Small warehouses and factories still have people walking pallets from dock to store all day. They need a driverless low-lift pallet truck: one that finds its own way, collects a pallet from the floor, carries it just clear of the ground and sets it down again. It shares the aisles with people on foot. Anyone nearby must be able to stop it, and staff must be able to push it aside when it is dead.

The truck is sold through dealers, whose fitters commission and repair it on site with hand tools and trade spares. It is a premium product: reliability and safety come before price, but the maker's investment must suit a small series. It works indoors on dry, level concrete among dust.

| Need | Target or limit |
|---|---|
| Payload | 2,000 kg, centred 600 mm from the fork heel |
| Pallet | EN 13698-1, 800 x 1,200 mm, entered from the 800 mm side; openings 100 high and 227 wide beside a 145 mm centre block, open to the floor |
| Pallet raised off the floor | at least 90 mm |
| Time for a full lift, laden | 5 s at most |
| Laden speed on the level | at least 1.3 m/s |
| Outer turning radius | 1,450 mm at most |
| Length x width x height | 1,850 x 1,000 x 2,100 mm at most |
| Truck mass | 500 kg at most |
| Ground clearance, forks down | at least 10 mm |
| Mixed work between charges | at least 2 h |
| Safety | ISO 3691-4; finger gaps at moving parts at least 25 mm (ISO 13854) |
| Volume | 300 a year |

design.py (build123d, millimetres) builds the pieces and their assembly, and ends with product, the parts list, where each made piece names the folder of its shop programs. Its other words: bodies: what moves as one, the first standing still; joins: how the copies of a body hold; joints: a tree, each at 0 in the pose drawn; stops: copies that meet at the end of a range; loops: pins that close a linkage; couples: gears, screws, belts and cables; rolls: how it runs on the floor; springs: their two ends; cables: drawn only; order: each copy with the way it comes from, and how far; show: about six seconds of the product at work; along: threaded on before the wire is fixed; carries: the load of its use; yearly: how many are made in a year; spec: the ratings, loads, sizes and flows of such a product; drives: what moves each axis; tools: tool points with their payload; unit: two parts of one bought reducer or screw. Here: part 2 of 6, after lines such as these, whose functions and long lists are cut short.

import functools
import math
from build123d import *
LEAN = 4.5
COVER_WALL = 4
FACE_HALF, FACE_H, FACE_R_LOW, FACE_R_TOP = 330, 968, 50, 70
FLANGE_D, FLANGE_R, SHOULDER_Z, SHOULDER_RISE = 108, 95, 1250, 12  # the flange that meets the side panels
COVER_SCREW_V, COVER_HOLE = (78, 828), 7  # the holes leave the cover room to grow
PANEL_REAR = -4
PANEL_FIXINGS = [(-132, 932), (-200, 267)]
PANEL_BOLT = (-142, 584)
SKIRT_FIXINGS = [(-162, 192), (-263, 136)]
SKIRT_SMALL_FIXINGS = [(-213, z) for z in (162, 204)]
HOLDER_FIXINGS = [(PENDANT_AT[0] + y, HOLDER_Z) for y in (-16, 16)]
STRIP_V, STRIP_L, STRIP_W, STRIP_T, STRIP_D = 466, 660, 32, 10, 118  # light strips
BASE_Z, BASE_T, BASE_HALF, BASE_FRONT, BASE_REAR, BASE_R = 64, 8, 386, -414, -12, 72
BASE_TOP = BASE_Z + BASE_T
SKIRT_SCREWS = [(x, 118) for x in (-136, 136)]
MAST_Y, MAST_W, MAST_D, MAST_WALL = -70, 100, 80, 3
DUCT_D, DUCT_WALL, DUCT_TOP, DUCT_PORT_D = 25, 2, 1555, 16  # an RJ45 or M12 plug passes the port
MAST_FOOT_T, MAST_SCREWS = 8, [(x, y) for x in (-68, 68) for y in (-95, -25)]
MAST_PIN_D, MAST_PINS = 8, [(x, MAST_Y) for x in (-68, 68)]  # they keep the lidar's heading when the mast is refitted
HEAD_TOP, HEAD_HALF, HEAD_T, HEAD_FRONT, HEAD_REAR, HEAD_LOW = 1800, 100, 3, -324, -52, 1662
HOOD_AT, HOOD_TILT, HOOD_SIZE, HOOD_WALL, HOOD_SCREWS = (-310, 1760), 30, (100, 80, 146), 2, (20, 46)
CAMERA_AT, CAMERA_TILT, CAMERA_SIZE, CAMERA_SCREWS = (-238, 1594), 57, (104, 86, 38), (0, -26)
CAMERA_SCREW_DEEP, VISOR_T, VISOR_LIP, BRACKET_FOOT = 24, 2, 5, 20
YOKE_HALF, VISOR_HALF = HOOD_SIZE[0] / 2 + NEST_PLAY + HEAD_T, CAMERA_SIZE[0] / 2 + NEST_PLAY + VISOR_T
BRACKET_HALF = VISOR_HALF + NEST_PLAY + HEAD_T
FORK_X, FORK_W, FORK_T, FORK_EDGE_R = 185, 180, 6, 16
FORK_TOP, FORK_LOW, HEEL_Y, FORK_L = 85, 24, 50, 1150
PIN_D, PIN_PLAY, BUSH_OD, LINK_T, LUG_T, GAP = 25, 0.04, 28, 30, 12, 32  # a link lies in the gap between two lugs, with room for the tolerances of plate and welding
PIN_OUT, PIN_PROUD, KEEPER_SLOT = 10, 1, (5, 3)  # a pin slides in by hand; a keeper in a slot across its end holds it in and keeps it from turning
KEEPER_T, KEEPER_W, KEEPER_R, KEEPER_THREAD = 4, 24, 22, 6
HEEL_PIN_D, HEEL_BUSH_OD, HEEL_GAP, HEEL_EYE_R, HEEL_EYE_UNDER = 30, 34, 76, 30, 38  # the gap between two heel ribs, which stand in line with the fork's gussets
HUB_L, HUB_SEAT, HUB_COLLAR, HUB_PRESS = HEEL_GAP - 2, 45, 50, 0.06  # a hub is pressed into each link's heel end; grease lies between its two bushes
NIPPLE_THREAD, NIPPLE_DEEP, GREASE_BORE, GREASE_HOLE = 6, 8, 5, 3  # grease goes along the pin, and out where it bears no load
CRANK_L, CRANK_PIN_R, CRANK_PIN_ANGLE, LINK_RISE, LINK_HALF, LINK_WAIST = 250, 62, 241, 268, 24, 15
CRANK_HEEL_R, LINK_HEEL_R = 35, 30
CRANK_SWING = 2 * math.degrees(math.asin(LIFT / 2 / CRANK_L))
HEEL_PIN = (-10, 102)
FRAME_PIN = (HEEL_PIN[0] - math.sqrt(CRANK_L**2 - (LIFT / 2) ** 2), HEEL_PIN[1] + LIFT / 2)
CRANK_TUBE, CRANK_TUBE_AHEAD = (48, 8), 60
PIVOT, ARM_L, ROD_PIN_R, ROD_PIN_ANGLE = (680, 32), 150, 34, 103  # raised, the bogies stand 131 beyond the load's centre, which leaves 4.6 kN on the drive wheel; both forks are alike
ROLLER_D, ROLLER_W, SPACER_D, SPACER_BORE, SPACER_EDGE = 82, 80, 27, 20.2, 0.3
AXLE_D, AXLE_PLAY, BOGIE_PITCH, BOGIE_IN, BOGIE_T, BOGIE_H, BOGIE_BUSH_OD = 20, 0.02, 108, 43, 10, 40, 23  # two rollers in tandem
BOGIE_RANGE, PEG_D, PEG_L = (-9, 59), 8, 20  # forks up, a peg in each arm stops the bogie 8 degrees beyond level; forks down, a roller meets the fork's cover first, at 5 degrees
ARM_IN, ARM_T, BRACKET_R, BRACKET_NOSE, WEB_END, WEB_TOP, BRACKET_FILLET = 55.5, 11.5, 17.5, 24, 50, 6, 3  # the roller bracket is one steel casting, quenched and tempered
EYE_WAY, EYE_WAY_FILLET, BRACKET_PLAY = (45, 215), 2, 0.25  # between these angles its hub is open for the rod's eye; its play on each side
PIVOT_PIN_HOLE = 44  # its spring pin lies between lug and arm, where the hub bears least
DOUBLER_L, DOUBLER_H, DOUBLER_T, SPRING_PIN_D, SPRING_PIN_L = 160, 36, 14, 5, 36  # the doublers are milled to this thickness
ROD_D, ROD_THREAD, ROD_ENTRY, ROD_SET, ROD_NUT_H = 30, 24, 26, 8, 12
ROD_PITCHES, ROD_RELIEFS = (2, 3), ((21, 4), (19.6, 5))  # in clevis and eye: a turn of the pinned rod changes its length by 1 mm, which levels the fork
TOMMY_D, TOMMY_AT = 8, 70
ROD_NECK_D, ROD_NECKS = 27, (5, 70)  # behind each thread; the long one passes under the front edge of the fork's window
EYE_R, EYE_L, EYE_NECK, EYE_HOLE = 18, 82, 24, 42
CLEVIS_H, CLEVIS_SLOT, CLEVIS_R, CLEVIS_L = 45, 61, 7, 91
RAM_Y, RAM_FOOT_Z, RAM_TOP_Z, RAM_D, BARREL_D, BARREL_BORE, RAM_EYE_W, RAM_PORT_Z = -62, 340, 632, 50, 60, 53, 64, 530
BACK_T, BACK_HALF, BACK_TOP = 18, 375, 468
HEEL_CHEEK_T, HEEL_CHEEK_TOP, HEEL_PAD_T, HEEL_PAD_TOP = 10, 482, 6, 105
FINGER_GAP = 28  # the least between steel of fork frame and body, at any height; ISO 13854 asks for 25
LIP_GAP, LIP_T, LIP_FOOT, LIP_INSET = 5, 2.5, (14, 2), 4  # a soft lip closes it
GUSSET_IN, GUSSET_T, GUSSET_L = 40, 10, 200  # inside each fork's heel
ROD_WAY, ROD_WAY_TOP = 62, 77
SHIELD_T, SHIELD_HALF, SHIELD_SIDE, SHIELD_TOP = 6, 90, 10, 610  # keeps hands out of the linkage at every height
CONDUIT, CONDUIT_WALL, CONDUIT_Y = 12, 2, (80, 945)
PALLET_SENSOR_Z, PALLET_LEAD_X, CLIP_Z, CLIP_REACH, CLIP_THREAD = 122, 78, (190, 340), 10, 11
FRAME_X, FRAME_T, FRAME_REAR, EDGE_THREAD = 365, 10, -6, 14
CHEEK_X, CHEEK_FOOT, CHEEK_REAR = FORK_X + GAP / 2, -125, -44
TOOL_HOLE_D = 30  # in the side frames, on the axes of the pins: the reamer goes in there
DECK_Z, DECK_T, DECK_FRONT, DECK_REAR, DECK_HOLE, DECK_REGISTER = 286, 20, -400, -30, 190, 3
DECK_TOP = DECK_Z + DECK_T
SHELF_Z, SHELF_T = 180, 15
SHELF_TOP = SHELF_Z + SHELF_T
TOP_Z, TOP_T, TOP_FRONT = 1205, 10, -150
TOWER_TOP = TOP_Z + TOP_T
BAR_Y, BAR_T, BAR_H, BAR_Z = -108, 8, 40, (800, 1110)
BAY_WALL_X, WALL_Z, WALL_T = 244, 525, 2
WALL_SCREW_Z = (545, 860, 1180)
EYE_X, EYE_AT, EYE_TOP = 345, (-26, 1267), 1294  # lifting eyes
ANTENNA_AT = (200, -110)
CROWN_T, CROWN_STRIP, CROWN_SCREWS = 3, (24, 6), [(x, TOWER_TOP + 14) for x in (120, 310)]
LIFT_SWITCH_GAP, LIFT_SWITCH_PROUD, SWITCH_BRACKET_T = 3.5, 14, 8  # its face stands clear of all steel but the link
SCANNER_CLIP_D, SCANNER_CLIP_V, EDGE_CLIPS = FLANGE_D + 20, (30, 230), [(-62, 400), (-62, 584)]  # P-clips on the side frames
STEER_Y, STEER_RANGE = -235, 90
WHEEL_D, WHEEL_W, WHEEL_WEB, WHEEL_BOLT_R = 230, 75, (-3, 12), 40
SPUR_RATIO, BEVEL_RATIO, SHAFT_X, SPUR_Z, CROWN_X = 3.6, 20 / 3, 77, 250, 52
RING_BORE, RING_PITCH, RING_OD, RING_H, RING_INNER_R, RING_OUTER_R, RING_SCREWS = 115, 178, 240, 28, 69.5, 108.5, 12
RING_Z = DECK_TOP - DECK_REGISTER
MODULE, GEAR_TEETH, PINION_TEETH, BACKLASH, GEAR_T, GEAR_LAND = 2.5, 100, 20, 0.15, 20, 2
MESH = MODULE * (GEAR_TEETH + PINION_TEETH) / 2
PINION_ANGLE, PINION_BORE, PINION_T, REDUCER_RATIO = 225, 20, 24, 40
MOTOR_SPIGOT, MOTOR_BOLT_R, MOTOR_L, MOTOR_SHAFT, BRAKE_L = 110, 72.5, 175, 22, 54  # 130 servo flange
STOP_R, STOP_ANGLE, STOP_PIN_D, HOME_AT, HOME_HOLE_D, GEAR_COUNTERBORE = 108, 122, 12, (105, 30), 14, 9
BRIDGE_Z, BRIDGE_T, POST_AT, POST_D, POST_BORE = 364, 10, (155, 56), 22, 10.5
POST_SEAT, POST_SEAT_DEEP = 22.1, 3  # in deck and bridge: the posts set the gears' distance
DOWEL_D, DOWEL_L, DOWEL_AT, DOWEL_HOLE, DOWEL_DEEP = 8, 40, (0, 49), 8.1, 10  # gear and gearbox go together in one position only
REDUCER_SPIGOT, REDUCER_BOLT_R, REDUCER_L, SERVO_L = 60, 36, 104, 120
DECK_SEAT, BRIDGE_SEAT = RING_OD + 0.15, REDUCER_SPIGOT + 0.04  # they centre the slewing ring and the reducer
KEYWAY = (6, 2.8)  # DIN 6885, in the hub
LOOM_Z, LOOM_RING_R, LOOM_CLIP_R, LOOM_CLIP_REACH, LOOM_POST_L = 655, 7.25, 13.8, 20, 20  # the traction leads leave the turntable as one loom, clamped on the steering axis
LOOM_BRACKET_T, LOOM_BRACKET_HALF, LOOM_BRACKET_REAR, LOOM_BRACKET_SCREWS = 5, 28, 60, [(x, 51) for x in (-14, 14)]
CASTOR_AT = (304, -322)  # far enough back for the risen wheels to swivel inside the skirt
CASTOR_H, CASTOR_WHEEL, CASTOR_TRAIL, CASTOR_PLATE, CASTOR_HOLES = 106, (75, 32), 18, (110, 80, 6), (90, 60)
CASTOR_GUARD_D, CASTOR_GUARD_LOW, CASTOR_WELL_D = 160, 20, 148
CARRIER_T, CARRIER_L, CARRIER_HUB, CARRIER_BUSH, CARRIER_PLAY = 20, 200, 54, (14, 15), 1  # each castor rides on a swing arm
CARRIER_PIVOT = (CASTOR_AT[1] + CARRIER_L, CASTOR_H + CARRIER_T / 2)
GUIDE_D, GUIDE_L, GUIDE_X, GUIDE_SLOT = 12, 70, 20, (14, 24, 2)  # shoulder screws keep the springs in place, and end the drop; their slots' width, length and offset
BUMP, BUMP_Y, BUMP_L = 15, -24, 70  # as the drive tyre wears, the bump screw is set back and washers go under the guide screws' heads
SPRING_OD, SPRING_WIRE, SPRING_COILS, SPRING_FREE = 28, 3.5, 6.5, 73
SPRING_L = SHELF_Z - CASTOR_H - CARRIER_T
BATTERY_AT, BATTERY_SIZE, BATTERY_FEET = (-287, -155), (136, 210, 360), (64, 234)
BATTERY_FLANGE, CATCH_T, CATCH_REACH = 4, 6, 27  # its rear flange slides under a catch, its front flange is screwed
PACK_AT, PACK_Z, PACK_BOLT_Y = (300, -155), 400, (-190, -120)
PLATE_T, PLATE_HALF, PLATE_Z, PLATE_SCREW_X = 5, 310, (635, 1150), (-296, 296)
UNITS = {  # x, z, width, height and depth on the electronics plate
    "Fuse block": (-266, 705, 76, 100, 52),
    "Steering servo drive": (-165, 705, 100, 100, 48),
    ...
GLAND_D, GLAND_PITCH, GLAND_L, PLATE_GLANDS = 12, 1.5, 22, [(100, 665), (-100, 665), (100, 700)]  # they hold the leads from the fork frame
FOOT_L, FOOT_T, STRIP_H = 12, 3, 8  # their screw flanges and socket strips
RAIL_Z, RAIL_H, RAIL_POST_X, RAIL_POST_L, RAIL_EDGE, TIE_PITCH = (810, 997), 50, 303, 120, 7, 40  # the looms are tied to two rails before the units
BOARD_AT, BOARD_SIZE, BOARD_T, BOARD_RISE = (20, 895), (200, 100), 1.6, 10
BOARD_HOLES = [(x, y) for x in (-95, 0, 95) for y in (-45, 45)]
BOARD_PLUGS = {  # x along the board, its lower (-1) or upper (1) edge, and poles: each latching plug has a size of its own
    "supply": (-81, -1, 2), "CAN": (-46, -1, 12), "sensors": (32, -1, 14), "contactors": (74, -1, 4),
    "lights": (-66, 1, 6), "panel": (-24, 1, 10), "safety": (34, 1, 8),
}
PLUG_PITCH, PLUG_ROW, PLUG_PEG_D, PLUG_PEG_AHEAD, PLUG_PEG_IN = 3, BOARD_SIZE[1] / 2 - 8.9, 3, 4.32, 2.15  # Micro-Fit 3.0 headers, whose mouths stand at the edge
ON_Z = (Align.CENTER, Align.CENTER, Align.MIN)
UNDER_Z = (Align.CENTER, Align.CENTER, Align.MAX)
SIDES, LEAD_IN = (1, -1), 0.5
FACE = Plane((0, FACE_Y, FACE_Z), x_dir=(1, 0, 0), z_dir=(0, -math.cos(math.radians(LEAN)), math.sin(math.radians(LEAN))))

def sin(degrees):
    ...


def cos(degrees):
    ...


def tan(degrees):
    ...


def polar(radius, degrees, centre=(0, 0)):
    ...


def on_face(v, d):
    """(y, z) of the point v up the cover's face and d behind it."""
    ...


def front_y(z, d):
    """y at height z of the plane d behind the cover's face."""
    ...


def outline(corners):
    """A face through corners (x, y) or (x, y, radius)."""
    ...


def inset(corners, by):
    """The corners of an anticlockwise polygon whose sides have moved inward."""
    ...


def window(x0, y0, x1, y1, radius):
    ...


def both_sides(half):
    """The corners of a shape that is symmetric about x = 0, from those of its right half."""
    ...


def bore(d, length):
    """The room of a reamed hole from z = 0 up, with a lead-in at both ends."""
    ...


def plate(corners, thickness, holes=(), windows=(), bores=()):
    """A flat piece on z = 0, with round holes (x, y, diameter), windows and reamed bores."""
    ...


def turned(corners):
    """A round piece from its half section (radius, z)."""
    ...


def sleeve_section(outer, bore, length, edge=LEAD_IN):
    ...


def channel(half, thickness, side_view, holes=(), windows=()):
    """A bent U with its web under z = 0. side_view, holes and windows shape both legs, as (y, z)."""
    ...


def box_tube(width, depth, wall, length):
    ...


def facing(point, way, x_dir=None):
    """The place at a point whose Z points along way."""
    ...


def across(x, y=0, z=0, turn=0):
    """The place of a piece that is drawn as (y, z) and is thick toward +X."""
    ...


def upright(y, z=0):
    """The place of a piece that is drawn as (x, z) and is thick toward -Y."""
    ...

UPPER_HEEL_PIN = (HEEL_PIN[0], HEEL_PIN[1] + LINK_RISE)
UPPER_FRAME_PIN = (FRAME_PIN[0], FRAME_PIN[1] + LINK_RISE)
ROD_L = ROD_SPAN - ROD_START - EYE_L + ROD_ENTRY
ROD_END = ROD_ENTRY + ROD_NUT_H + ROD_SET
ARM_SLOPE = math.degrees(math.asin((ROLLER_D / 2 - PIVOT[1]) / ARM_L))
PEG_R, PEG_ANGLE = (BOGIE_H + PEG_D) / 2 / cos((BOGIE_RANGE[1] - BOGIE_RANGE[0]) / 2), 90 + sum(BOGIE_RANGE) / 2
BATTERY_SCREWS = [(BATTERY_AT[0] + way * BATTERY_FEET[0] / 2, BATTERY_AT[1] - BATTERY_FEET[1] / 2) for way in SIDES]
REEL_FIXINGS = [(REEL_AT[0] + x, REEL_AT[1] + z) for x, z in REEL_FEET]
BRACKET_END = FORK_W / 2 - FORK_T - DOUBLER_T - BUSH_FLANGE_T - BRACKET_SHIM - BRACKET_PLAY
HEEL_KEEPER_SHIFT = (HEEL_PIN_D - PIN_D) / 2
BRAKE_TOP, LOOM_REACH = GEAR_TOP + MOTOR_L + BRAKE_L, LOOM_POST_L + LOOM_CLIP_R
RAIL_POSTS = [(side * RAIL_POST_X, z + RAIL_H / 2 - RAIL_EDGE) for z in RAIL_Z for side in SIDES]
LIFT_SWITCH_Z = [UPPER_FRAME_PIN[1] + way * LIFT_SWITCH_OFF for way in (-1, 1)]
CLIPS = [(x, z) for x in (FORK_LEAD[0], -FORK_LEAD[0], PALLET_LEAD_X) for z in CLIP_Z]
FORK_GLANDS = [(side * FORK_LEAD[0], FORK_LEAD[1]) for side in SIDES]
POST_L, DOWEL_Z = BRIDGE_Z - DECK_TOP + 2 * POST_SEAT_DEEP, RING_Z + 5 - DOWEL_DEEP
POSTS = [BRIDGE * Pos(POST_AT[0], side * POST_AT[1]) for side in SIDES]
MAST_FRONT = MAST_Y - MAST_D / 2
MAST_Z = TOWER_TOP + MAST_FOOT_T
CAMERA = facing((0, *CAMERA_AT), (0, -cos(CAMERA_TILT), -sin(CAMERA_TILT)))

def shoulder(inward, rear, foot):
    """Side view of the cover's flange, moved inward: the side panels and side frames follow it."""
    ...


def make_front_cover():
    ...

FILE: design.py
def make_head_gusset():
    x, top = HEAD_HALF - HEAD_T, HEAD_TOP - HEAD_T
    return plate([(MAST_W / 2, HEAD_LOW - 50), (MAST_W / 2 + 4, HEAD_LOW - 50), (x, HEAD_LOW), (x, top, 5), (MAST_W / 2, top)], HEAD_T)


def make_lamp_hood():
    with BuildPart() as hood:
        add(box_tube(*HOOD_SIZE[:2], HOOD_WALL, HOOD_SIZE[2]))
        with Locations(*[across(0, 0, z) for z in HOOD_SCREWS]):
            Cylinder(3.3, 2 * HOOD_SIZE[0], mode=Mode.SUBTRACT)
    return hood.part


def make_lamp_yoke():
    """Z = 0 lies under the head's top."""
    holes = [(y, z - HEAD_TOP + HEAD_T, 6.6) for along in HOOD_SCREWS for y, z in [polar(-along, HOOD_TILT, HOOD_AT)]]
    side_view = [(HEAD_FRONT + 4, 1), (HEAD_FRONT + 4, -26, 6), (-368, -56, 8), (-354, -78, 10), (-262, -40, 10), (-262, 1)]
    return channel(YOKE_HALF, HEAD_T, side_view, holes)


def make_camera_visor():
    """Z = 0 is its top, over the camera; Y runs back from the camera's face."""
    down, deep = CAMERA_SIZE[1] + VISOR_T + 2, CAMERA_SIZE[2]
    holes = [(CAMERA_SCREW_DEEP, v - CAMERA_SIZE[1] / 2 - VISOR_T - 1, 4.5) for v in CAMERA_SCREWS]
    return channel(VISOR_HALF, VISOR_T, [(-VISOR_LIP, 1), (-VISOR_LIP, -down, 5), (deep, -down, 5), (deep, 1)], holes)


def camera_bracket(side):
    """Z = 0 lies on the mast, Y is the height above the camera's face."""
    def local(y, z, r):
        return z - CAMERA_AT[1], y - MAST_FRONT, r

    holes = [local(p.Y, p.Z, 4.5) for v in CAMERA_SCREWS for p in [(CAMERA * Pos(0, v, -CAMERA_SCREW_DEEP)).position]] + [local(-204, 1640, 28), *[local(-156, z, 6) for z in (1624, 1658)]]
    side_view = [local(*c) for c in ((MAST_FRONT + 1, 1604, 0), (MAST_FRONT - 20, 1604, 30), (-200, 1584, 12), (-236, 1606, 10), (-248, 1660, 30), (-244, 1704, 16), (MAST_FRONT + 1, 1704, 0))]
    opening = [local(*c) for c in window(-220, 1666, -180, 1696, 3)]
    with BuildPart() as bracket:
        add(channel(BRACKET_HALF, HEAD_T, side_view, holes, [opening]))
        split(bisect_by=Plane.YZ.offset(-side * BRACKET_FOOT), keep=Keep.BOTTOM if side > 0 else Keep.TOP)
    return bracket.part


def make_right_camera_bracket():
    return camera_bracket(1)


def make_left_camera_bracket():
    return camera_bracket(-1)


# ================================================================ drive frame: one MIG weldment
def make_base_plate():
    bay = [(CHEEK_X - 12, -378, 80), (CHEEK_X - 12, CHEEK_FOOT, 6), (BAY_WALL_X, CHEEK_FOOT, 6), (BAY_WALL_X, BASE_REAR), (BASE_HALF, BASE_REAR), (BASE_HALF, BASE_FRONT, BASE_R)]
    corners = [*[(-c[0], *c[1:]) for c in bay[::-1]], *bay]
    windows = [window(side * CASTOR_AT[0] - 42, front, side * CASTOR_AT[0] + 42, rear, 20) for side in SIDES for front, rear in ((-235, -170), (-95, -45))]
    return plate(corners, BASE_T, [(side * CASTOR_AT[0], CASTOR_AT[1], CASTOR_WELL_D) for side in SIDES], windows)


def make_cheek():
    """Behind the upper link's pin it falls away, below the axis of the ram's foot."""
    (y, z), low = UPPER_FRAME_PIN, DECK_TOP + 12
    corners = [(DECK_FRONT, BASE_TOP), (CHEEK_FOOT, BASE_TOP), (-60, 150, 30), (CHEEK_REAR, 230, 30), (CHEEK_REAR, low, 8), (-110, low, 40), (y + 24, z + 32, 30), (y - 24, z + 32, 30), (DECK_FRONT, low, 10)]
    windows = [window(-365, SHELF_TOP + 12, -295, 262, 20), window(-210, SHELF_TOP + 12, -105, 262, 20)]
    return plate(corners, LUG_T, windows=windows, bores=[(*FRAME_PIN, PIN_D), (*UPPER_FRAME_PIN, PIN_D)])


def make_front_tie():
    return plate(window(-CHEEK_X, BASE_TOP, CHEEK_X, BASE_TOP + 64, 0), BAR_T, [(*p, 6) for p in SKIRT_SCREWS])


def make_deck():
    ribs = FORK_X - HEEL_GAP / 2 - LUG_T - 6
    corners = both_sides([(CHEEK_X, DECK_FRONT), (CHEEK_X, CHEEK_REAR), (ribs, CHEEK_REAR, 5), (ribs, DECK_REAR, 5)])
    with BuildPart() as deck:
        add(plate(corners, DECK_T, [(0, STEER_Y, DECK_HOLE), *[(p.position.X, p.position.Y, 10) for p in POSTS]]))
        with Locations((0, STEER_Y, DECK_T)):
            Hole(DECK_SEAT / 2, DECK_REGISTER)
            with PolarLocations(RING_OUTER_R, RING_SCREWS):
                Hole(4)
        with Locations(*[(p.position.X, p.position.Y, DECK_T) for p in POSTS]):
            Hole(POST_SEAT / 2, POST_SEAT_DEEP)
    return deck.part


def make_deck_beam():
    """Its ends rise over the crank's arms."""
    return plate(both_sides([(110, DECK_Z - 40, 60), (165, DECK_Z - 28, 60), (CHEEK_X, DECK_Z - 28), (CHEEK_X, DECK_Z)]), DECK_T)


def make_pivot_lug():
    """Its hole is the origin, its foot lies toward +Y."""
    reach = DECK_Z - FRAME_PIN[1]
    return plate(both_sides([(25, -26, 23), (34, reach)]), LUG_T, [(0, KEEPER_R, KEEPER_THREAD)], bores=[(0, 0, PIN_D)])


def make_ram_lug():
    return plate(both_sides([(28, DECK_TOP - RAM_FOOT_Z), (28, 30, 26)]), LUG_T, [(0, KEEPER_R, KEEPER_THREAD)], bores=[(0, 0, PIN_D)])


def make_castor_lug():
    return plate(both_sides([(22, BASE_TOP - CARRIER_PIVOT[1]), (14, 15, 13)]), LUG_T, bores=[(0, 0, GUIDE_D)])


def make_switch_bracket():
    corners = [(-24, DECK_TOP), (24, DECK_TOP), (16, LIFT_SWITCH_Z[1] + 16, 12), (-16, LIFT_SWITCH_Z[1] + 16, 12)]
    return plate(corners, SWITCH_BRACKET_T, [(0, z, 12) for z in LIFT_SWITCH_Z])


def make_battery_catch():
    half, wall = BATTERY_FEET[0] / 2, BASE_REAR - 3
    return plate(both_sides([(half, wall - CATCH_REACH, 6), (half, wall)]), CATCH_T)


def make_shelf():
    x, (cx, cy), y, (wide, long, offset) = CHEEK_X + LUG_T, CASTOR_AT, SKIRT_FIXINGS[0][0], GUIDE_SLOT
    notch = [(FRAME_X, y - 14), (FRAME_X - 10, y - 14, 5), (FRAME_X - 10, y + 14, 5), (FRAME_X, y + 14)]  # round a skirt screw
    bevel = [(cx + 22, cy - 42, 10), (FRAME_X, cy + 34)]  # clear of the scanner's plug
    corners = [(x, cy - 42), *bevel, *notch, (FRAME_X, BASE_REAR - 3), (BAY_WALL_X + 2, BASE_REAR - 3), (BAY_WALL_X + 2, -60, 6), (x, -60)]
    slots = [window(at - wide / 2, cy + offset - long / 2, at + wide / 2, cy + offset + long / 2, wide / 2 - 1) for at in (cx - GUIDE_X, cx + GUIDE_X)]
    return plate(corners, SHELF_T, [(cx, cy + BUMP_Y, 10), *[(-bx, by, 8) for bx, by in BATTERY_SCREWS]], [window(250, -245, 335, -72, 20), *slots])


def lead_clips(side):
    """Places of the P-clips on a side frame's inner face: the scanner's, and on the right the safety edge's."""
    places = [(on_face(v, SCANNER_CLIP_D), FACE.z_dir) for v in SCANNER_CLIP_V] + [(p, (0, -1, 0)) for p in EDGE_CLIPS if side > 0]
    return [facing((side * FRAME_X, *p), (-side, 0, 0), x_dir) for p, x_dir in places]


def side_frame_edge_holes():
    """Places of the M5 holes for the cover in its front edge, and for the rear wall in its rear edge."""
    front = [facing((*on_face(v, FLANGE_D + COVER_WALL), FRAME_T / 2), (-cos(LEAN), sin(LEAN), 0), (0, 0, 1)) for v in COVER_SCREW_V]
    return front + [facing((FRAME_REAR, z, FRAME_T / 2), (1, 0, 0)) for z in WALL_SCREW_Z]


def make_side_frame():
    front, rear, top, corner = shoulder(COVER_WALL, FRAME_REAR, 126)
    corners = [front, (-262, BASE_TOP), (FRAME_REAR, BASE_TOP), (top[0], top[1] - 2), (corner[0], corner[1] - 2, FLANGE_R + 10)]
    openings = [[(front_y(low, FLANGE_D + 44), low, 14), (-44, low, 14), (-44, high, 14), (front_y(high, FLANGE_D + 44), high, 14)] for low, high in ((292, 372), (458, 562), (606, 772), (828, 912), (952, 1092))]
    holes = [(*p, 6) for p in PANEL_FIXINGS + SKIRT_FIXINGS] + [(*p, 5) for p in HOLDER_FIXINGS] + [(*PANEL_BOLT, 10)] + [(y, PACK_Z, 11) for y in PACK_BOLT_Y]
    holes += [(*p, TOOL_HOLE_D) for p in (FRAME_PIN, UPPER_FRAME_PIN, CARRIER_PIVOT)] + [(*p, 3) for p in SKIRT_SMALL_FIXINGS]
    holes += [(p.Y, p.Z, 4) for clip in lead_clips(1) for p in [(clip * Pos(-CLIP_REACH)).position]]
    y, z = on_face(STRIP_V, STRIP_D)
    with BuildPart() as frame:
        add(plate(corners, FRAME_T, holes, [*openings, window(-135, SHELF_TOP + 12, -44, 262, 14), window(y - 20, z - 7, y + 7, z + 7, 5)]))
        with Locations(*side_frame_edge_holes()):
            Cylinder(2.5, EDGE_THREAD, align=UNDER_Z, mode=Mode.SUBTRACT)
            Cylinder(2.1, EDGE_THREAD + 3, align=UNDER_Z, mode=Mode.SUBTRACT)
    return frame.part


def make_bay_wall():
    return plate(window(BAY_WALL_X, BASE_TOP, FRAME_X, WALL_Z, 0), 3)


def make_cross_bar():
    return plate(window(-FRAME_X, -BAR_H / 2, FRAME_X, BAR_H / 2, 0), BAR_T, [(x, 0, 6) for x in PLATE_SCREW_X])


def make_top_plate():
    holes = [(*p, 8) for p in MAST_SCREWS] + [(*p, MAST_PIN_D) for p in MAST_PINS] + [(side * ANTENNA_AT[0], ANTENNA_AT[1], 12) for side in SIDES]
    return plate(window(-FRAME_X, TOP_FRONT, FRAME_X, FRAME_REAR, 0), TOP_T, holes, [window(-36, MAST_FRONT - DUCT_D + 2, 36, MAST_Y + 28, 8)])


def make_lifting_eye():
    y, z = EYE_AT
    return plate([(y - 23, TOWER_TOP), (y + 20, TOWER_TOP), (y + 20, EYE_TOP, 20), (y - 23, EYE_TOP, 20)], TOP_T, windows=[window(y - 12, z - 19, y + 10, z + 17, 10)])


def make_crown_plate():
    """Closes the cover's arch on one side of the mast."""
    top, inner = make_front_cover().bounding_box().max.Z // 1, MAST_W / 2 + 2
    return plate([(inner, MAST_Z + 3), (90, MAST_Z + 3), (90, TOWER_TOP), (FACE_HALF + 24, TOWER_TOP), (FACE_HALF + 24, top, FLANGE_R), (inner, top)], CROWN_T, [(*p, 6) for p in CROWN_SCREWS])


def make_crown_strip():
    high, thick = CROWN_STRIP
    return plate(window(CROWN_SCREWS[0][0] - 15, TOWER_TOP, CROWN_SCREWS[1][0] + 15, TOWER_TOP + high, 0), thick, [(*p, 5) for p in CROWN_SCREWS])


# ================================================================ fork frame: one MIG weldment
def make_back_plate():
    """Z = 0 is its face toward the load."""
    near, far = FORK_X - ROD_WAY / 2, FORK_X + ROD_WAY / 2
    corners = both_sides([(near, FORK_LOW), (near, ROD_WAY_TOP, 6), (far, ROD_WAY_TOP, 6), (far, FORK_LOW), (BACK_HALF, FORK_LOW), (BACK_HALF, BACK_TOP)])
    with BuildPart() as back:
        add(plate(corners, BACK_T, [(0, PALLET_SENSOR_Z, 12), *[(*p, GLAND_D) for p in FORK_GLANDS]]))
        with Locations(*[(x - CLIP_REACH, z, BACK_T) for x, z in CLIPS]):
            Hole(2, CLIP_THREAD)
            Hole(1.65, CLIP_THREAD + 3)
    return back.part


def make_hand_shield():
    return plate(both_sides([(BACK_HALF, BACK_TOP), (BACK_HALF, BACK_TOP + SHIELD_SIDE), (SHIELD_HALF, SHIELD_TOP, 60)]), SHIELD_T)


def make_guard_lip():
    """It follows the edge of back plate and shield, and stands on their front at z = 0."""
    edge, radii = both_sides([(BACK_HALF, 0), (BACK_HALF, BACK_TOP + SHIELD_SIDE), (SHIELD_HALF, SHIELD_TOP)]), [0, 50, 60, 60, 50, 0]
    with BuildPart() as lip:
        for wide, high in (LIP_FOOT, (LIP_T, HEEL_Y - BACK_T - PANEL_REAR - LIP_GAP)):
            with BuildSketch():
                for w, mode in ((LIP_INSET, Mode.ADD), (LIP_INSET + wide, Mode.SUBTRACT)):
                    add(outline([(*p, max(r - w, 0)) for p, r in zip(inset(edge, w), radii)]), mode=mode)
            extrude(amount=high)
        split(bisect_by=Plane.ZX.offset(FORK_LOW))
    return lip.part


def make_fork_conduit():
    return box_tube(CONDUIT, CONDUIT, CONDUIT_WALL, CONDUIT_Y[1] - CONDUIT_Y[0])


def heel_side(top, radius):
    front = PANEL_REAR + FINGER_GAP
    return [(front, FORK_LOW, 4), (HEEL_Y + 4, FORK_LOW, 16), (HEEL_Y + 4, top, radius), (front, top, 4)]


def make_heel_cheek():
    return plate(heel_side(HEEL_CHEEK_TOP, 25), HEEL_CHEEK_T)


def make_heel_pad():
    return plate(heel_side(HEEL_PAD_TOP, 4), HEEL_PAD_T)


def make_heel_gusset():
    """With its twin it takes about half of the heel's moment off the welds of the fork's thin walls.."""
    top = FORK_TOP - FORK_T
    return plate([(HEEL_Y, FORK_LOW), (HEEL_Y + 30, FORK_LOW, 40), (HEEL_Y + GUSSET_L, top - 8, 4), (HEEL_Y + GUSSET_L, top), (HEEL_Y, top)], GUSSET_T)


def make_heel_rib():
    """It runs down beside the rod's way to the plate's foot, so that the lower pin's pull goes straight into the fork's gusset.."""
    back, (y, low), high, r = HEEL_Y - BACK_T, HEEL_PIN, UPPER_HEEL_PIN[1], HEEL_EYE_R
    corners = [(back, FORK_LOW), (back, high + 50), (y + 24, high + 50), (y + 14, high + r, 10), (y - r, high + r, r - 1), (y - r, low - HEEL_EYE_UNDER, r), (y + 18, low - HEEL_EYE_UNDER, 16), (y + 20, FORK_LOW, 6)]
    return plate(corners, LUG_T, [(y + KEEPER_R + HEEL_KEEPER_SHIFT, z, KEEPER_THREAD) for z in (low, high)], bores=[(y, z, HEEL_PIN_D) for z in (low, high)])


def make_gooseneck():
    back, front, rear, top = HEEL_Y - BACK_T, RAM_Y - 28, -18, RAM_TOP_Z + 34
    corners = [(back, 140), (back, 444), (4, 444, 10), (rear, 470, 20), (rear, top, 30), (front, top, 28), (front, 480, 40), (-22, 385, 40), (-22, 260, 40), (10, 140, 6)]
    return plate(corners, LUG_T, [(RAM_Y, RAM_TOP_Z - KEEPER_R, KEEPER_THREAD)], bores=[(RAM_Y, RAM_TOP_Z, PIN_D)])


def cross_pinned(piece, places, thickness):
    """A flat piece with holes for spring pins, along Y through the bores at these x."""
    with BuildPart() as part:
        add(piece)
        with Locations(*[Pos(x, 0, thickness / 2) * Rot(90, 0, 0) for x in places]):
            Cylinder(SPRING_PIN_D / 2, 2 * SPRING_PIN_L, mode=Mode.SUBTRACT)
    return part.part


def make_pivot_doubler():
    """It carries the bracket's bush, and spreads its push along the fork's side wall. Z = 0 lies on that wall.."""
    with BuildPart() as doubler:
        add(plate(window(-DOUBLER_L / 2, -DOUBLER_H / 2, DOUBLER_L / 2, DOUBLER_H / 2, 10), DOUBLER_T, [(0, 0, BUSH_OD)]))
        add(Pos(0, 0, -FORK_T) * bore(BUSH_OD, FORK_T + DOUBLER_T), mode=Mode.SUBTRACT)
    return doubler.part


# ================================================================ lift linkage
def crank_pin_local():
    return polar(CRANK_PIN_R, CRANK_PIN_ANGLE + CRANK_SWING / 2, (CRANK_L, 0))


def make_crank_arm():
    """The origin is its pivot on the drive frame; X runs to its pivot on the fork frame."""
    x, y = crank_pin_local()
    r = CRANK_HEEL_R
    corners = [(-25, -25, 24), (CRANK_L - 90, -32, 30), (x - 14, y - 25, 22), (x + 18, y - 25, 22), (CRANK_L + r, -12, 40), (CRANK_L + r, r, r - 1), (CRANK_L - 30, r, 100), (-25, 25, 24)]
    return plate(corners, LINK_T, bores=[(0, 0, BUSH_OD), (CRANK_L, 0, HUB_SEAT), (x, y, BUSH_OD)])


def make_crank_tube():
    d, wall = CRANK_TUBE
    with BuildPart() as tube:
        with BuildSketch():
            Circle(d / 2)
            Circle(d / 2 - wall, mode=Mode.SUBTRACT)
        extrude(amount=2 * FORK_X - LINK_T)
        with Locations(Pos(0, 0, FORK_X) * Rot(90, 0, 0)):  # vent for welding
            Cylinder(2, d, align=ON_Z, mode=Mode.SUBTRACT)
    return tube.part


def make_upper_link():
    h, r = LINK_HALF, LINK_HEEL_R
    corners = [(-h, -h, h - 1), (20, -h, 30), (50, -LINK_WAIST, 30), (CRANK_L - 60, -LINK_WAIST, 30), (CRANK_L - 20, -r, 30), (CRANK_L + r, -r, r - 1)]
    return plate([*corners, *[(x, -y, radius) for x, y, radius in corners[::-1]]], LINK_T, bores=[(0, 0, BUSH_OD), (CRANK_L, 0, HUB_SEAT)])


def hub_outside():
    """Half section of a heel hub's outside, from its collar to the end that leads it in."""
    collar, seat, shoulder = HUB_COLLAR / 2, (HUB_SEAT + HUB_PRESS) / 2, (HUB_L - LINK_T) / 2
    lead = HUB_SEAT / 2 - 0.2
    return [(collar - LEAD_IN, 0), (collar, LEAD_IN), (collar, shoulder), (seat, shoulder), (seat, shoulder + LINK_T), (lead, shoulder + LINK_T + 2), (lead, HUB_L - LEAD_IN), (lead - LEAD_IN, HUB_L)]


def make_heel_hub():
    with BuildPart() as hub:
        add(turned([(0, 0), *hub_outside(), (0, HUB_L)]))
        add(bore(HEEL_BUSH_OD, HUB_L), mode=Mode.SUBTRACT)
    return hub.part


def make_clevis():
    """Z is the pin's axis; the rod enters along X."""
    half = CLEVIS_H / 2
    with BuildPart() as clevis:
        with BuildSketch():
            Circle(half)
            Rectangle(CLEVIS_L, CLEVIS_H, align=(Align.MIN, Align.CENTER))
        extrude(amount=LINK_GRIP / 2, both=True)
        add(Pos(0, 0, -LINK_GRIP / 2) * bore(PIN_D, LINK_GRIP), mode=Mode.SUBTRACT)
        with BuildSketch(Plane.XZ):
            add(outline(window(-2 * half, -GAP / 2, CLEVIS_SLOT, GAP / 2, CLEVIS_R)))
        extrude(amount=CLEVIS_H, both=True, mode=Mode.SUBTRACT)
        with Locations(facing((CLEVIS_L, 0, 0), (1, 0, 0))):
            Hole(ROD_THREAD / 2, CLEVIS_L - CLEVIS_SLOT + 1)
        with Locations((KEEPER_R, 0)):
            Cylinder(KEEPER_THREAD / 2, 2 * LINK_GRIP, mode=Mode.SUBTRACT)
    return clevis.part


def rod_end(relief, wide, neck):
    """Half section of a threaded end, from its face to the rod's shoulder."""
    r = ROD_THREAD / 2
    return [(0, 0), (r - 2, 0), (r, 2), (r, ROD_END - wide), (relief / 2, ROD_END - wide), (relief / 2, ROD_END), (ROD_NECK_D / 2, ROD_END),
            (ROD_NECK_D / 2, ROD_END + neck), (ROD_D / 2, ROD_END + neck + 4)]

def make_push_rod():
    with BuildPart() as rod:
        add(turned([*rod_end(*ROD_RELIEFS[0], ROD_NECKS[0]), *[(r, ROD_L - z) for r, z in rod_end(*ROD_RELIEFS[1], ROD_NECKS[1])[::-1]]]))
        with Locations(Pos(0, 0, TOMMY_AT) * Rot(90, 0, 0)):  # for the bar that turns it
            Cylinder(TOMMY_D / 2, 2 * ROD_D, mode=Mode.SUBTRACT)
    return rod.part


def rod_eye_outline():
    """Its neck clears the bracket's pivot pin when the forks are up."""
    half = [(-EYE_L, -ROD_D / 2), (-36, -ROD_D / 2, 10), (-28, -EYE_NECK / 2, 10), (0, -EYE_NECK / 2)]
    with BuildSketch(mode=Mode.PRIVATE) as flat:
        Circle(EYE_R)
        add(outline([*half, *[(c[0], -c[1], *c[2:]) for c in half[::-1]]]))
        fillet([v for v in flat.vertices() if abs(math.hypot(v.X, v.Y) - EYE_R) < 0.01 and v.X < 0], 6)
    return flat.sketch.face()


def make_rod_eye():
    with BuildPart() as eye:
        extrude(rod_eye_outline(), LINK_T, dir=(0, 0, 1))
        add(bore(BUSH_OD, LINK_T), mode=Mode.SUBTRACT)
        with Locations(facing((-EYE_L, 0, LINK_T / 2), (1, 0, 0))):
            Cylinder(ROD_THREAD / 2, ROD_ENTRY + ROD_SET, align=ON_Z, mode=Mode.SUBTRACT)
            Cylinder((ROD_THREAD - ROD_PITCHES[1]) / 2, EYE_HOLE, align=ON_Z, mode=Mode.SUBTRACT)
    return eye.part


BRACKET_PIN, BRACKET_PEG = polar(ROD_PIN_R, ROD_PIN_ANGLE - ARM_SLOPE), polar(PEG_R, PEG_ANGLE - ARM_SLOPE, (ARM_L, 0))


def eye_way():
    """The room of the rod's eye and neck between the bracket's lugs."""
    right, left = [polar(ROD_PIN_R, angle) for angle in EYE_WAY]
    with BuildPart(mode=Mode.PRIVATE) as way:
        extrude(outline([(0, 0), right, (right[0], 2 * ROD_PIN_R), (left[0], 2 * ROD_PIN_R), left]), GAP / 2, both=True)
        fillet(way.edges().filter_by(Axis.Z, reverse=True), EYE_WAY_FILLET)
    return way.part


@functools.cache
def bracket_casting(stock=0):
    """The roller bracket without its holes. The origin is its pivot in the fork's middle, and X runs along its arms."""
    (x, y), r, nose, outer = BRACKET_PIN, BRACKET_R, BRACKET_NOSE, ARM_IN + ARM_T
    heel, brow, web_end = (-nose, -r, r - 0.5), (-nose, r, r - 0.5), (WEB_END, -r, 6)
    web = outline([heel, web_end, (WEB_END, WEB_TOP, 6), (6, r, r), brow])
    lug = outline([heel, web_end, (WEB_END, WEB_TOP + 8, 10), (x + 22, y + EYE_R, EYE_R), (-nose, y + EYE_R, EYE_R)])
    arm = outline([heel, (ARM_L + 20, -r, r - 0.5), (ARM_L + 20, 12, 18), (ARM_L - 4, 36, 12), (55, 30, 60), (12, r, 30), brow])
    with BuildPart(mode=Mode.PRIVATE) as half:
        extrude(web, outer)
        for inner, thick in ((GAP / 2, LUG_T), (ARM_IN, ARM_T)):
            with Locations((0, 0, inner)):
                Box(3 * ARM_L, ARM_L, thick, align=ON_Z)
        fillet([e for z in (GAP / 2, GAP / 2 + LUG_T, ARM_IN) for e in half.edges().filter_by_position(Axis.Z, z - 0.01, z + 0.01) if abs((e @ 0.5).X) < ARM_L and abs((e @ 0.5).Y) < 2 * r], BRACKET_FILLET)
        add(extrude(lug, (GAP / 2 + LUG_T + ARM_IN) / 2, mode=Mode.PRIVATE) + extrude(Pos(0, 0, outer) * arm, (GAP / 2 + LUG_T + ARM_IN) / 2 - outer, mode=Mode.PRIVATE), mode=Mode.INTERSECT)
        Cylinder(r - 0.5, BRACKET_END + stock, align=ON_Z)
        add(eye_way(), mode=Mode.SUBTRACT)
        mirror(about=Plane.XY)
    return half.part


def make_roller_bracket():
    outer, (x, y) = ARM_IN + ARM_T, BRACKET_PIN
    with BuildPart() as bracket:
        add(bracket_casting())
        for at, d, half in (((0, 0), PIN_D, BRACKET_END), (BRACKET_PIN, PIN_D, LINK_GRIP / 2), ((ARM_L, 0), AXLE_D, outer)):
            add(Pos(*at, -half) * bore(d, 2 * half), mode=Mode.SUBTRACT)
        for at, d in ((BRACKET_PEG, PEG_D), ((x + KEEPER_R, y), KEEPER_THREAD)):
            with Locations(at):
                Cylinder(d / 2, 2 * outer, mode=Mode.SUBTRACT)
        with Locations(*[Pos(along, 0, side * z) * Rot(90, 0, 0) for along, z in BRACKET_CROSS_HOLES for side in SIDES]):
            Cylinder(SPRING_PIN_D / 2, 2 * SPRING_PIN_L, mode=Mode.SUBTRACT)
    return bracket.part


def make_bogie_plate():
    axles, half = [way * BOGIE_PITCH / 2 for way in SIDES], BOGIE_H / 2
    corners = window(axles[1] - half, -half, axles[0] + half, half, half - 1)
    return cross_pinned(plate(corners, BOGIE_T, bores=[(0, 0, BOGIE_BUSH_OD), *[(x, 0, AXLE_D) for x in axles]]), axles, BOGIE_T)


LINK_GRIP, NECK_X = GAP + 2 * LUG_T, (RAM_EYE_W + GAP - LINK_T) / 2
HEEL_GRIP, PIVOT_PIN_END = HEEL_GAP + 2 * LUG_T, FORK_W / 2 - 3
BOGIE_PIN_HOLE, AXLE_HOLE = ARM_IN + ARM_T / 2, BOGIE_IN + BOGIE_T / 2
BRACKET_CROSS_HOLES = [(0, PIVOT_PIN_HOLE), (ARM_L, BOGIE_PIN_HOLE)]
SPACER_L = BOGIE_IN - ROLLER_W / 2 - 0.3
PINS = {  # diameter, both ends, and the holes for spring pins; one without holes takes a keeper, which lies on z = 0
    "Link pin": (PIN_D - PIN_PLAY, -PIN_OUT, LINK_GRIP + PIN_PROUD, []),
    "Rod pin": (PIN_D - PIN_PLAY, -PIN_OUT, LINK_GRIP + PIN_PROUD, []),
    "Heel pin": (HEEL_PIN_D - PIN_PLAY, -PIN_OUT, HEEL_GRIP + PIN_PROUD, []),
    "Ram pin": (PIN_D - PIN_PLAY, -PIN_OUT, 2 * (NECK_X + LUG_T) + PIN_PROUD, []),
    "Pivot pin": (PIN_D - PIN_PLAY, -PIVOT_PIN_END, PIVOT_PIN_END, [PIVOT_PIN_HOLE]),
    "Bogie pin": (AXLE_D - PIN_PLAY, -ARM_IN - ARM_T, ARM_IN + ARM_T, [BOGIE_PIN_HOLE]),
    "Roller axle": (AXLE_D - AXLE_PLAY, -BOGIE_IN - BOGIE_T, BOGIE_IN + BOGIE_T, [AXLE_HOLE, -AXLE_HOLE]),
}
GREASE_WAYS = {  # from the end that takes the nipple to the cross hole
    "Rod pin": [(LINK_GRIP + PIN_PROUD, LINK_GRIP / 2)],
    "Heel pin": [(-PIN_OUT, HEEL_GRIP / 2)],
    "Pivot pin": [(side * PIVOT_PIN_END, side * (PIVOT_PIN_END - NIPPLE_DEEP - 2)) for side in SIDES],
}


def make_pin(name):
    d, start, end, holes = PINS[name]
    r = d / 2
    with BuildPart() as pin:
        add(turned([(0, start), (r - 1, start), (r, start + 1), (r, end - 1), (r - 1, end), (0, end)]))
        if holes:
            with Locations(*[Pos(0, 0, z) * Rot(90, 0, 0) for z in holes]):
                Cylinder(SPRING_PIN_D / 2, 2 * d, mode=Mode.SUBTRACT)
        else:
            with Locations(((d + PIN_PLAY) / 2, 0, -KEEPER_T / 2)):
                Box(2 * KEEPER_SLOT[1], d, KEEPER_SLOT[0], mode=Mode.SUBTRACT)
        for mouth, cross in GREASE_WAYS.get(name, []):
            thread, way, deep = NIPPLE_THREAD / 2, GREASE_BORE / 2, abs(cross - mouth) + GREASE_HOLE
            drilled = turned([(0, 0), (thread, 0), (thread, NIPPLE_DEEP), (way, NIPPLE_DEEP), (way, deep), (0, deep + way / tan(59))])
            add(facing((0, 0, mouth), (0, 0, cross - mouth)) * drilled, mode=Mode.SUBTRACT)
            with Locations(upright(0, cross)):
                Cylinder(GREASE_HOLE / 2, 2 * d, mode=Mode.SUBTRACT)
    return pin.part


def make_pin_keeper():
    """The origin is the axis of its pin."""
    return plate(window(PIN_D / 2 - KEEPER_SLOT[1] + 0.2, -KEEPER_W / 2, KEEPER_R + 8, KEEPER_W / 2, 2), KEEPER_T, [(KEEPER_R, 0, 6.6)])


def make_roller_spacer():
    return turned(sleeve_section(SPACER_D, SPACER_BORE, SPACER_L, SPACER_EDGE))


# ================================================================ steering and castors
def gear_outline(teeth):
    """Involute teeth of 20 degrees, the first on +X."""
    pitch_r = MODULE * teeth / 2
    base_r, root_r, tip_r = pitch_r * cos(20), pitch_r - 1.25 * MODULE, pitch_r + MODULE

    def half_angle(r):
        pressure = math.acos(min(base_r / r, 1))
        return math.degrees((math.pi * MODULE / 2 - BACKLASH) / (2 * pitch_r) + tan(20) - math.radians(20) - math.tan(pressure) + pressure)

    start = max(base_r, root_r)
    with BuildSketch(mode=Mode.PRIVATE) as sketch:
        with BuildLine():
            for k in range(teeth):
                a = 360 * k / teeth
                for way in SIDES:
                    ThreePointArc(*[polar(r, a + way * half_angle(r)) for r in (start, pitch_r, tip_r)])
                    if start > root_r:
                        Line(polar(root_r, a + way * half_angle(root_r)), polar(start, a + way * half_angle(start)))
                Line(polar(tip_r, a - half_angle(tip_r)), polar(tip_r, a + half_angle(tip_r)))
                Line(polar(root_r, a + half_angle(root_r)), polar(root_r, a + 360 / teeth - half_angle(root_r)))
        make_face()
    return sketch.sketch


def gear_section():
    """The steering gear's blank: a spigot for the slewing ring below, a seat for the motor above."""
    tip, spigot, seat, land = MODULE * (GEAR_TEETH + 2) / 2, RING_BORE / 2 - 0.02, MOTOR_SPIGOT / 2 + 0.02, RING_PITCH / 2 - 6
    return [(40, -6), (spigot - 0.5, -6), (spigot, -5.5), (spigot, -GEAR_LAND), (land, -GEAR_LAND), (land, 0), (tip, 0), (tip, GEAR_T),
            (seat + 0.5, GEAR_T), (seat, GEAR_T - 0.5), (seat, GEAR_T - 6), (40, GEAR_T - 6)]


GEAR_STOPS = [polar(STOP_R, PINION_ANGLE + side * STOP_ANGLE) for side in SIDES]
HOME_HOLE = polar(math.hypot(*HOME_AT), PINION_ANGLE + math.degrees(math.atan2(HOME_AT[1], HOME_AT[0])))


def make_steering_gear():
    with BuildPart() as gear:
        extrude(Plane.XY.offset(-10) * gear_outline(GEAR_TEETH), GEAR_T + 20, dir=(0, 0, 1))
        add(turned([(r + (r > 120), z) for r, z in gear_section()]), mode=Mode.INTERSECT)
        with Locations((0, 0, GEAR_T)):
            with PolarLocations(RING_INNER_R, RING_SCREWS):
                CounterBoreHole(4.5, 7, GEAR_COUNTERBORE)
            with PolarLocations(MOTOR_BOLT_R, 4, 45):
                Hole(4)
            with Locations(*GEAR_STOPS):
                Hole(STOP_PIN_D / 2)
            with Locations(HOME_HOLE):
                Hole(HOME_HOLE_D / 2)
            with Locations(DOWEL_AT):
                Hole(DOWEL_HOLE / 2)
    return gear.part


def make_steering_pinion():
    with BuildPart() as pinion:
        with BuildSketch():
            add(gear_outline(PINION_TEETH))
            Circle(PINION_BORE / 2, mode=Mode.SUBTRACT)
            Rectangle(PINION_BORE / 2 + KEYWAY[1], KEYWAY[0], align=(Align.MIN, Align.CENTER), mode=Mode.SUBTRACT)
        extrude(amount=PINION_T)
        with Locations((0, 0, PINION_T - 0.5)):
            Cone(PINION_BORE / 2, PINION_BORE / 2 + 0.5, 0.5, align=ON_Z, mode=Mode.SUBTRACT)
    return pinion.part


def make_steering_bridge():
    x, y = POST_AT
    corners = [(92, -44, 8), (x - 22, -44, 10), (x - 17, -y - 16, 12), (x + 16, -y - 16, 12), (x + 42, -30, 20)]
    holes = [(MESH, 0, BRIDGE_SEAT), (*HOME_AT, 12), *[(x, side * y, POST_BORE) for side in SIDES], *[(*polar(REDUCER_BOLT_R, 45 + 90 * k, (MESH, 0)), 6.6) for k in range(4)]]
    with BuildPart() as bridge:
        add(plate([*corners, *[(a, -b, r) for a, b, r in corners[::-1]]], BRIDGE_T, holes))
        with Locations(*[(x, side * y) for side in SIDES]):
            Cylinder(POST_SEAT / 2, POST_SEAT_DEEP, align=ON_Z, mode=Mode.SUBTRACT)
    return bridge.part


def make_bridge_post():
    return turned(sleeve_section(POST_D, POST_BORE, POST_L))


def make_loom_bracket():
    """It stands on the brake, behind the encoder. The origin lies on the steering axis."""
    t, half, front, rear, high = LOOM_BRACKET_T, LOOM_BRACKET_HALF, LOOM_REACH, LOOM_BRACKET_REAR, LOOM_Z - BRAKE_TOP
    with BuildPart() as bracket:
        with BuildSketch(Plane.YZ):
            add(outline([(front, 0, 2 * t), (rear, 0), (rear, t), (front + t, t, t), (front + t, high + 10), (front, high + 10)]))
        extrude(amount=half, both=True)
        fillet(bracket.edges().filter_by(Axis.Z).group_by(Axis.Y)[-1] + bracket.edges().filter_by(Axis.Y).group_by(Axis.Z)[-1], 8)
        with Locations(*LOOM_BRACKET_SCREWS):
            Cylinder(2.75, 2 * t, mode=Mode.SUBTRACT)
        with Locations(upright(front, high) * Pos(-LOOM_CLIP_REACH)):
            Cylinder(3, 2 * t, mode=Mode.SUBTRACT)
    return bracket.part


def make_castor_carrier():
    """The swing arm. The origin is the castor's swivel axis."""
    holes = [(a * CASTOR_HOLES[0] / 2, b * CASTOR_HOLES[1] / 2, 8) for a in SIDES for b in SIDES] + [(side * GUIDE_X, 0, 10) for side in SIDES]
    hub, half, long = CARRIER_HUB / 2, CASTOR_PLATE[0] / 2, CASTOR_PLATE[1] / 2
    with BuildPart() as carrier:
        add(plate(both_sides([(half, -long, 8), (half, long, 16), (hub, 90, 40), (hub, CARRIER_L + 15, 3)]), CARRIER_T, holes))
        add(across(-hub, CARRIER_L, CARRIER_T / 2) * bore(CARRIER_BUSH[0], CARRIER_HUB), mode=Mode.SUBTRACT)
    return carrier.part


def make_castor_spring():  # its coils are drawn as a sleeve
    return turned(window(SPRING_OD / 2 - SPRING_WIRE, 0, SPRING_OD / 2, SPRING_L, 0))


# ================================================================ electronics
def unit_feet(width, height):
    """The screw holes of a unit about its middle: four on wide ones, else two."""
    x, z = width / 2 - 7, height / 2 + FOOT_L / 2
    return [(a * x, b * z) for a in SIDES for b in SIDES if width > 150 or a == b]


UNIT_SCREWS = [(x + a, z + b) for x, z, w, h, _ in UNITS.values() for a, b in unit_feet(w, h)]
BOARD_POSTS = [(BOARD_AT[0] + x, BOARD_AT[1] + y) for x, y in BOARD_HOLES]


def make_electronics_plate():
    holes = [(*p, 4) for p in UNIT_SCREWS] + [(*p, 3) for p in BOARD_POSTS] + [(x, z, 7) for x in PLATE_SCREW_X for z in BAR_Z] + [(*p, GLAND_D) for p in PLATE_GLANDS] + [(*p, 6) for p in RAIL_POSTS]
    holes += [(*p, 5) for p in REEL_FIXINGS]
    return plate(window(-PLATE_HALF, PLATE_Z[0], PLATE_HALF, PLATE_Z[1], 8), PLATE_T, holes)


def make_cable_rail():
    half, high = RAIL_POST_X + RAIL_EDGE, RAIL_H / 2
    ties = [window(x - 12, z - 4, x + 12, z + 4, 3) for x in range(-6 * TIE_PITCH, 6 * TIE_PITCH + 1, TIE_PITCH) for z in (-12, 12)]
    holes = [(side * RAIL_POST_X, high - RAIL_EDGE, 6.6) for side in SIDES] + [(x, BAR_Z[0] - RAIL_Z[0], 14) for x in PLATE_SCREW_X]  # the plate's lower screws go in through the wide ones
    return plate(window(-half, -high, half, high, 6), PLATE_T, [*holes, (-LOOM_CLIP_REACH, 0, 6)], ties)


def make_vehicle_controller():
    w, h = BOARD_SIZE[0] / 2, BOARD_SIZE[1] / 2
    pegs = [(x + way * (PLUG_PITCH * (poles - 2) / 4 - PLUG_PEG_IN), edge * (PLUG_ROW + PLUG_PEG_AHEAD), PLUG_PEG_D) for x, edge, poles in BOARD_PLUGS.values() for way in (SIDES if poles > 6 else [0])]
    return plate(window(-w, -h, w, h, 0), BOARD_T, [*[(*p, 3.2) for p in BOARD_HOLES], *pegs])


# ================================================================ bought: drive unit
def wheel_bolts():
    return [polar(WHEEL_BOLT_R, 72 * k) for k in range(5)]


def make_drive_wheel():
    """Z is its axle, toward the gearbox."""
    r, w, (a, b) = WHEEL_D / 2, WHEEL_W / 2, WHEEL_WEB
    with BuildPart() as wheel:
        add(turned([(20, a), (r - 36, a, 8), (r - 32, -w), (r, -w, 8), (r, w, 8), (r - 32, w), (r - 36, b, 8), (20, b)]))
        with Locations(*wheel_bolts()):
            Hole(6.5)
    return wheel.part


def gearbox_shafts(play):
    """Input, intermediate and output shafts about the steering axis; with play, the room that they turn in."""
    small, crown = SHAFT_X / (1 + SPUR_RATIO) - 0.1, 75  # teeth are drawn as pitch circles, and bearings and seals as plain seats
    big, bevel, axle, p = SHAFT_X - small - 0.2, crown / BEVEL_RATIO, WHEEL_D / 2, play
    first = turned([(0, SPUR_Z - p), (small + p, SPUR_Z - p), (small + p, SPUR_Z + 26 - p), (26 + p, SPUR_Z + 26 - p), (26 + p, SPUR_Z + 40 + p), (small + p, SPUR_Z + 40 + p), (small + p, RING_Z + 17), (0, RING_Z + 17)])
    second = turned([(0, axle + 52 - p), (bevel + p, axle + 52 - p), (bevel + p, SPUR_Z - p), (big + 20 * p, SPUR_Z - p), (big + 20 * p, SPUR_Z + 20 + p), (0, SPUR_Z + 20 + p)])
    flange, face = WHEEL_WEB[1], SHAFT_X - bevel - 1
    third = turned([(0, WHEEL_WEB[0] + 2), (19.97, WHEEL_WEB[0] + 2), (19.97, flange), (55, flange), (55, flange + 22), (25 + p, flange + 22), (25 + p, CROWN_X - p), (crown + 20 * p, CROWN_X - p),
                    (crown + 20 * p, face + p), (25 + p, face + p), (25 + p, 102 + p), (0, 102 + p)])
    return first, Pos(SHAFT_X, 0) * second, across(0, 0, axle) * third


def make_gearbox_case():
    inner, outer, axle = WHEEL_W / 2 + 5, 110, WHEEL_D / 2
    with BuildPart() as case:
        with BuildSketch(Plane.YZ.offset(inner)):
            with Locations((0, axle)):
                Circle(85)
            add(outline(both_sides([(78, axle + 30), (50, SPUR_Z)])))
        extrude(amount=outer - inner)
        with BuildSketch(Plane.XY.offset(SPUR_Z - 10)):
            with Locations((SHAFT_X / 2, 0)):
                SlotCenterToCenter(SHAFT_X, 136)
        extrude(amount=38)
        add(turned([(0, SPUR_Z + 28), (66, SPUR_Z + 28), (83, SPUR_Z + 34), (83, RING_Z), (RING_BORE / 2 - 0.02, RING_Z), (RING_BORE / 2 - 0.02, RING_Z + 5), (0, RING_Z + 5)]))
        for room in gearbox_shafts(0.1):
            add(room, mode=Mode.SUBTRACT)
        with Locations((0, 0, RING_Z)):
            with PolarLocations(RING_INNER_R, RING_SCREWS):
                Cylinder(4, 17, align=UNDER_Z, mode=Mode.SUBTRACT)
        with Locations((*DOWEL_AT, DOWEL_Z)):
            Cylinder(DOWEL_D / 2, DOWEL_DEEP, align=ON_Z, mode=Mode.SUBTRACT)
    return case.part


def make_gearbox_input():
    with BuildPart() as shaft:
        add(gearbox_shafts(0)[0])
        with BuildSketch(Plane.XY.offset(RING_Z + 17)):
            Circle(MOTOR_SHAFT / 2 + 0.01)
            Rectangle(MOTOR_SHAFT / 2 + 2.8, 6.02, align=(Align.MIN, Align.CENTER))
        extrude(amount=-30, mode=Mode.SUBTRACT)
    return shaft.part


def make_gearbox_shaft():
    with BuildPart() as shaft:
        add(gearbox_shafts(0)[1])
    return shaft.part


def make_gearbox_output():
    with BuildPart() as shaft:
        add(gearbox_shafts(0)[2])
        with Locations(*[across(WHEEL_WEB[1], 0, WHEEL_D / 2) * Pos(p) for p in wheel_bolts()]):
            Cylinder(6, 22, align=ON_Z, mode=Mode.SUBTRACT)
    return shaft.part
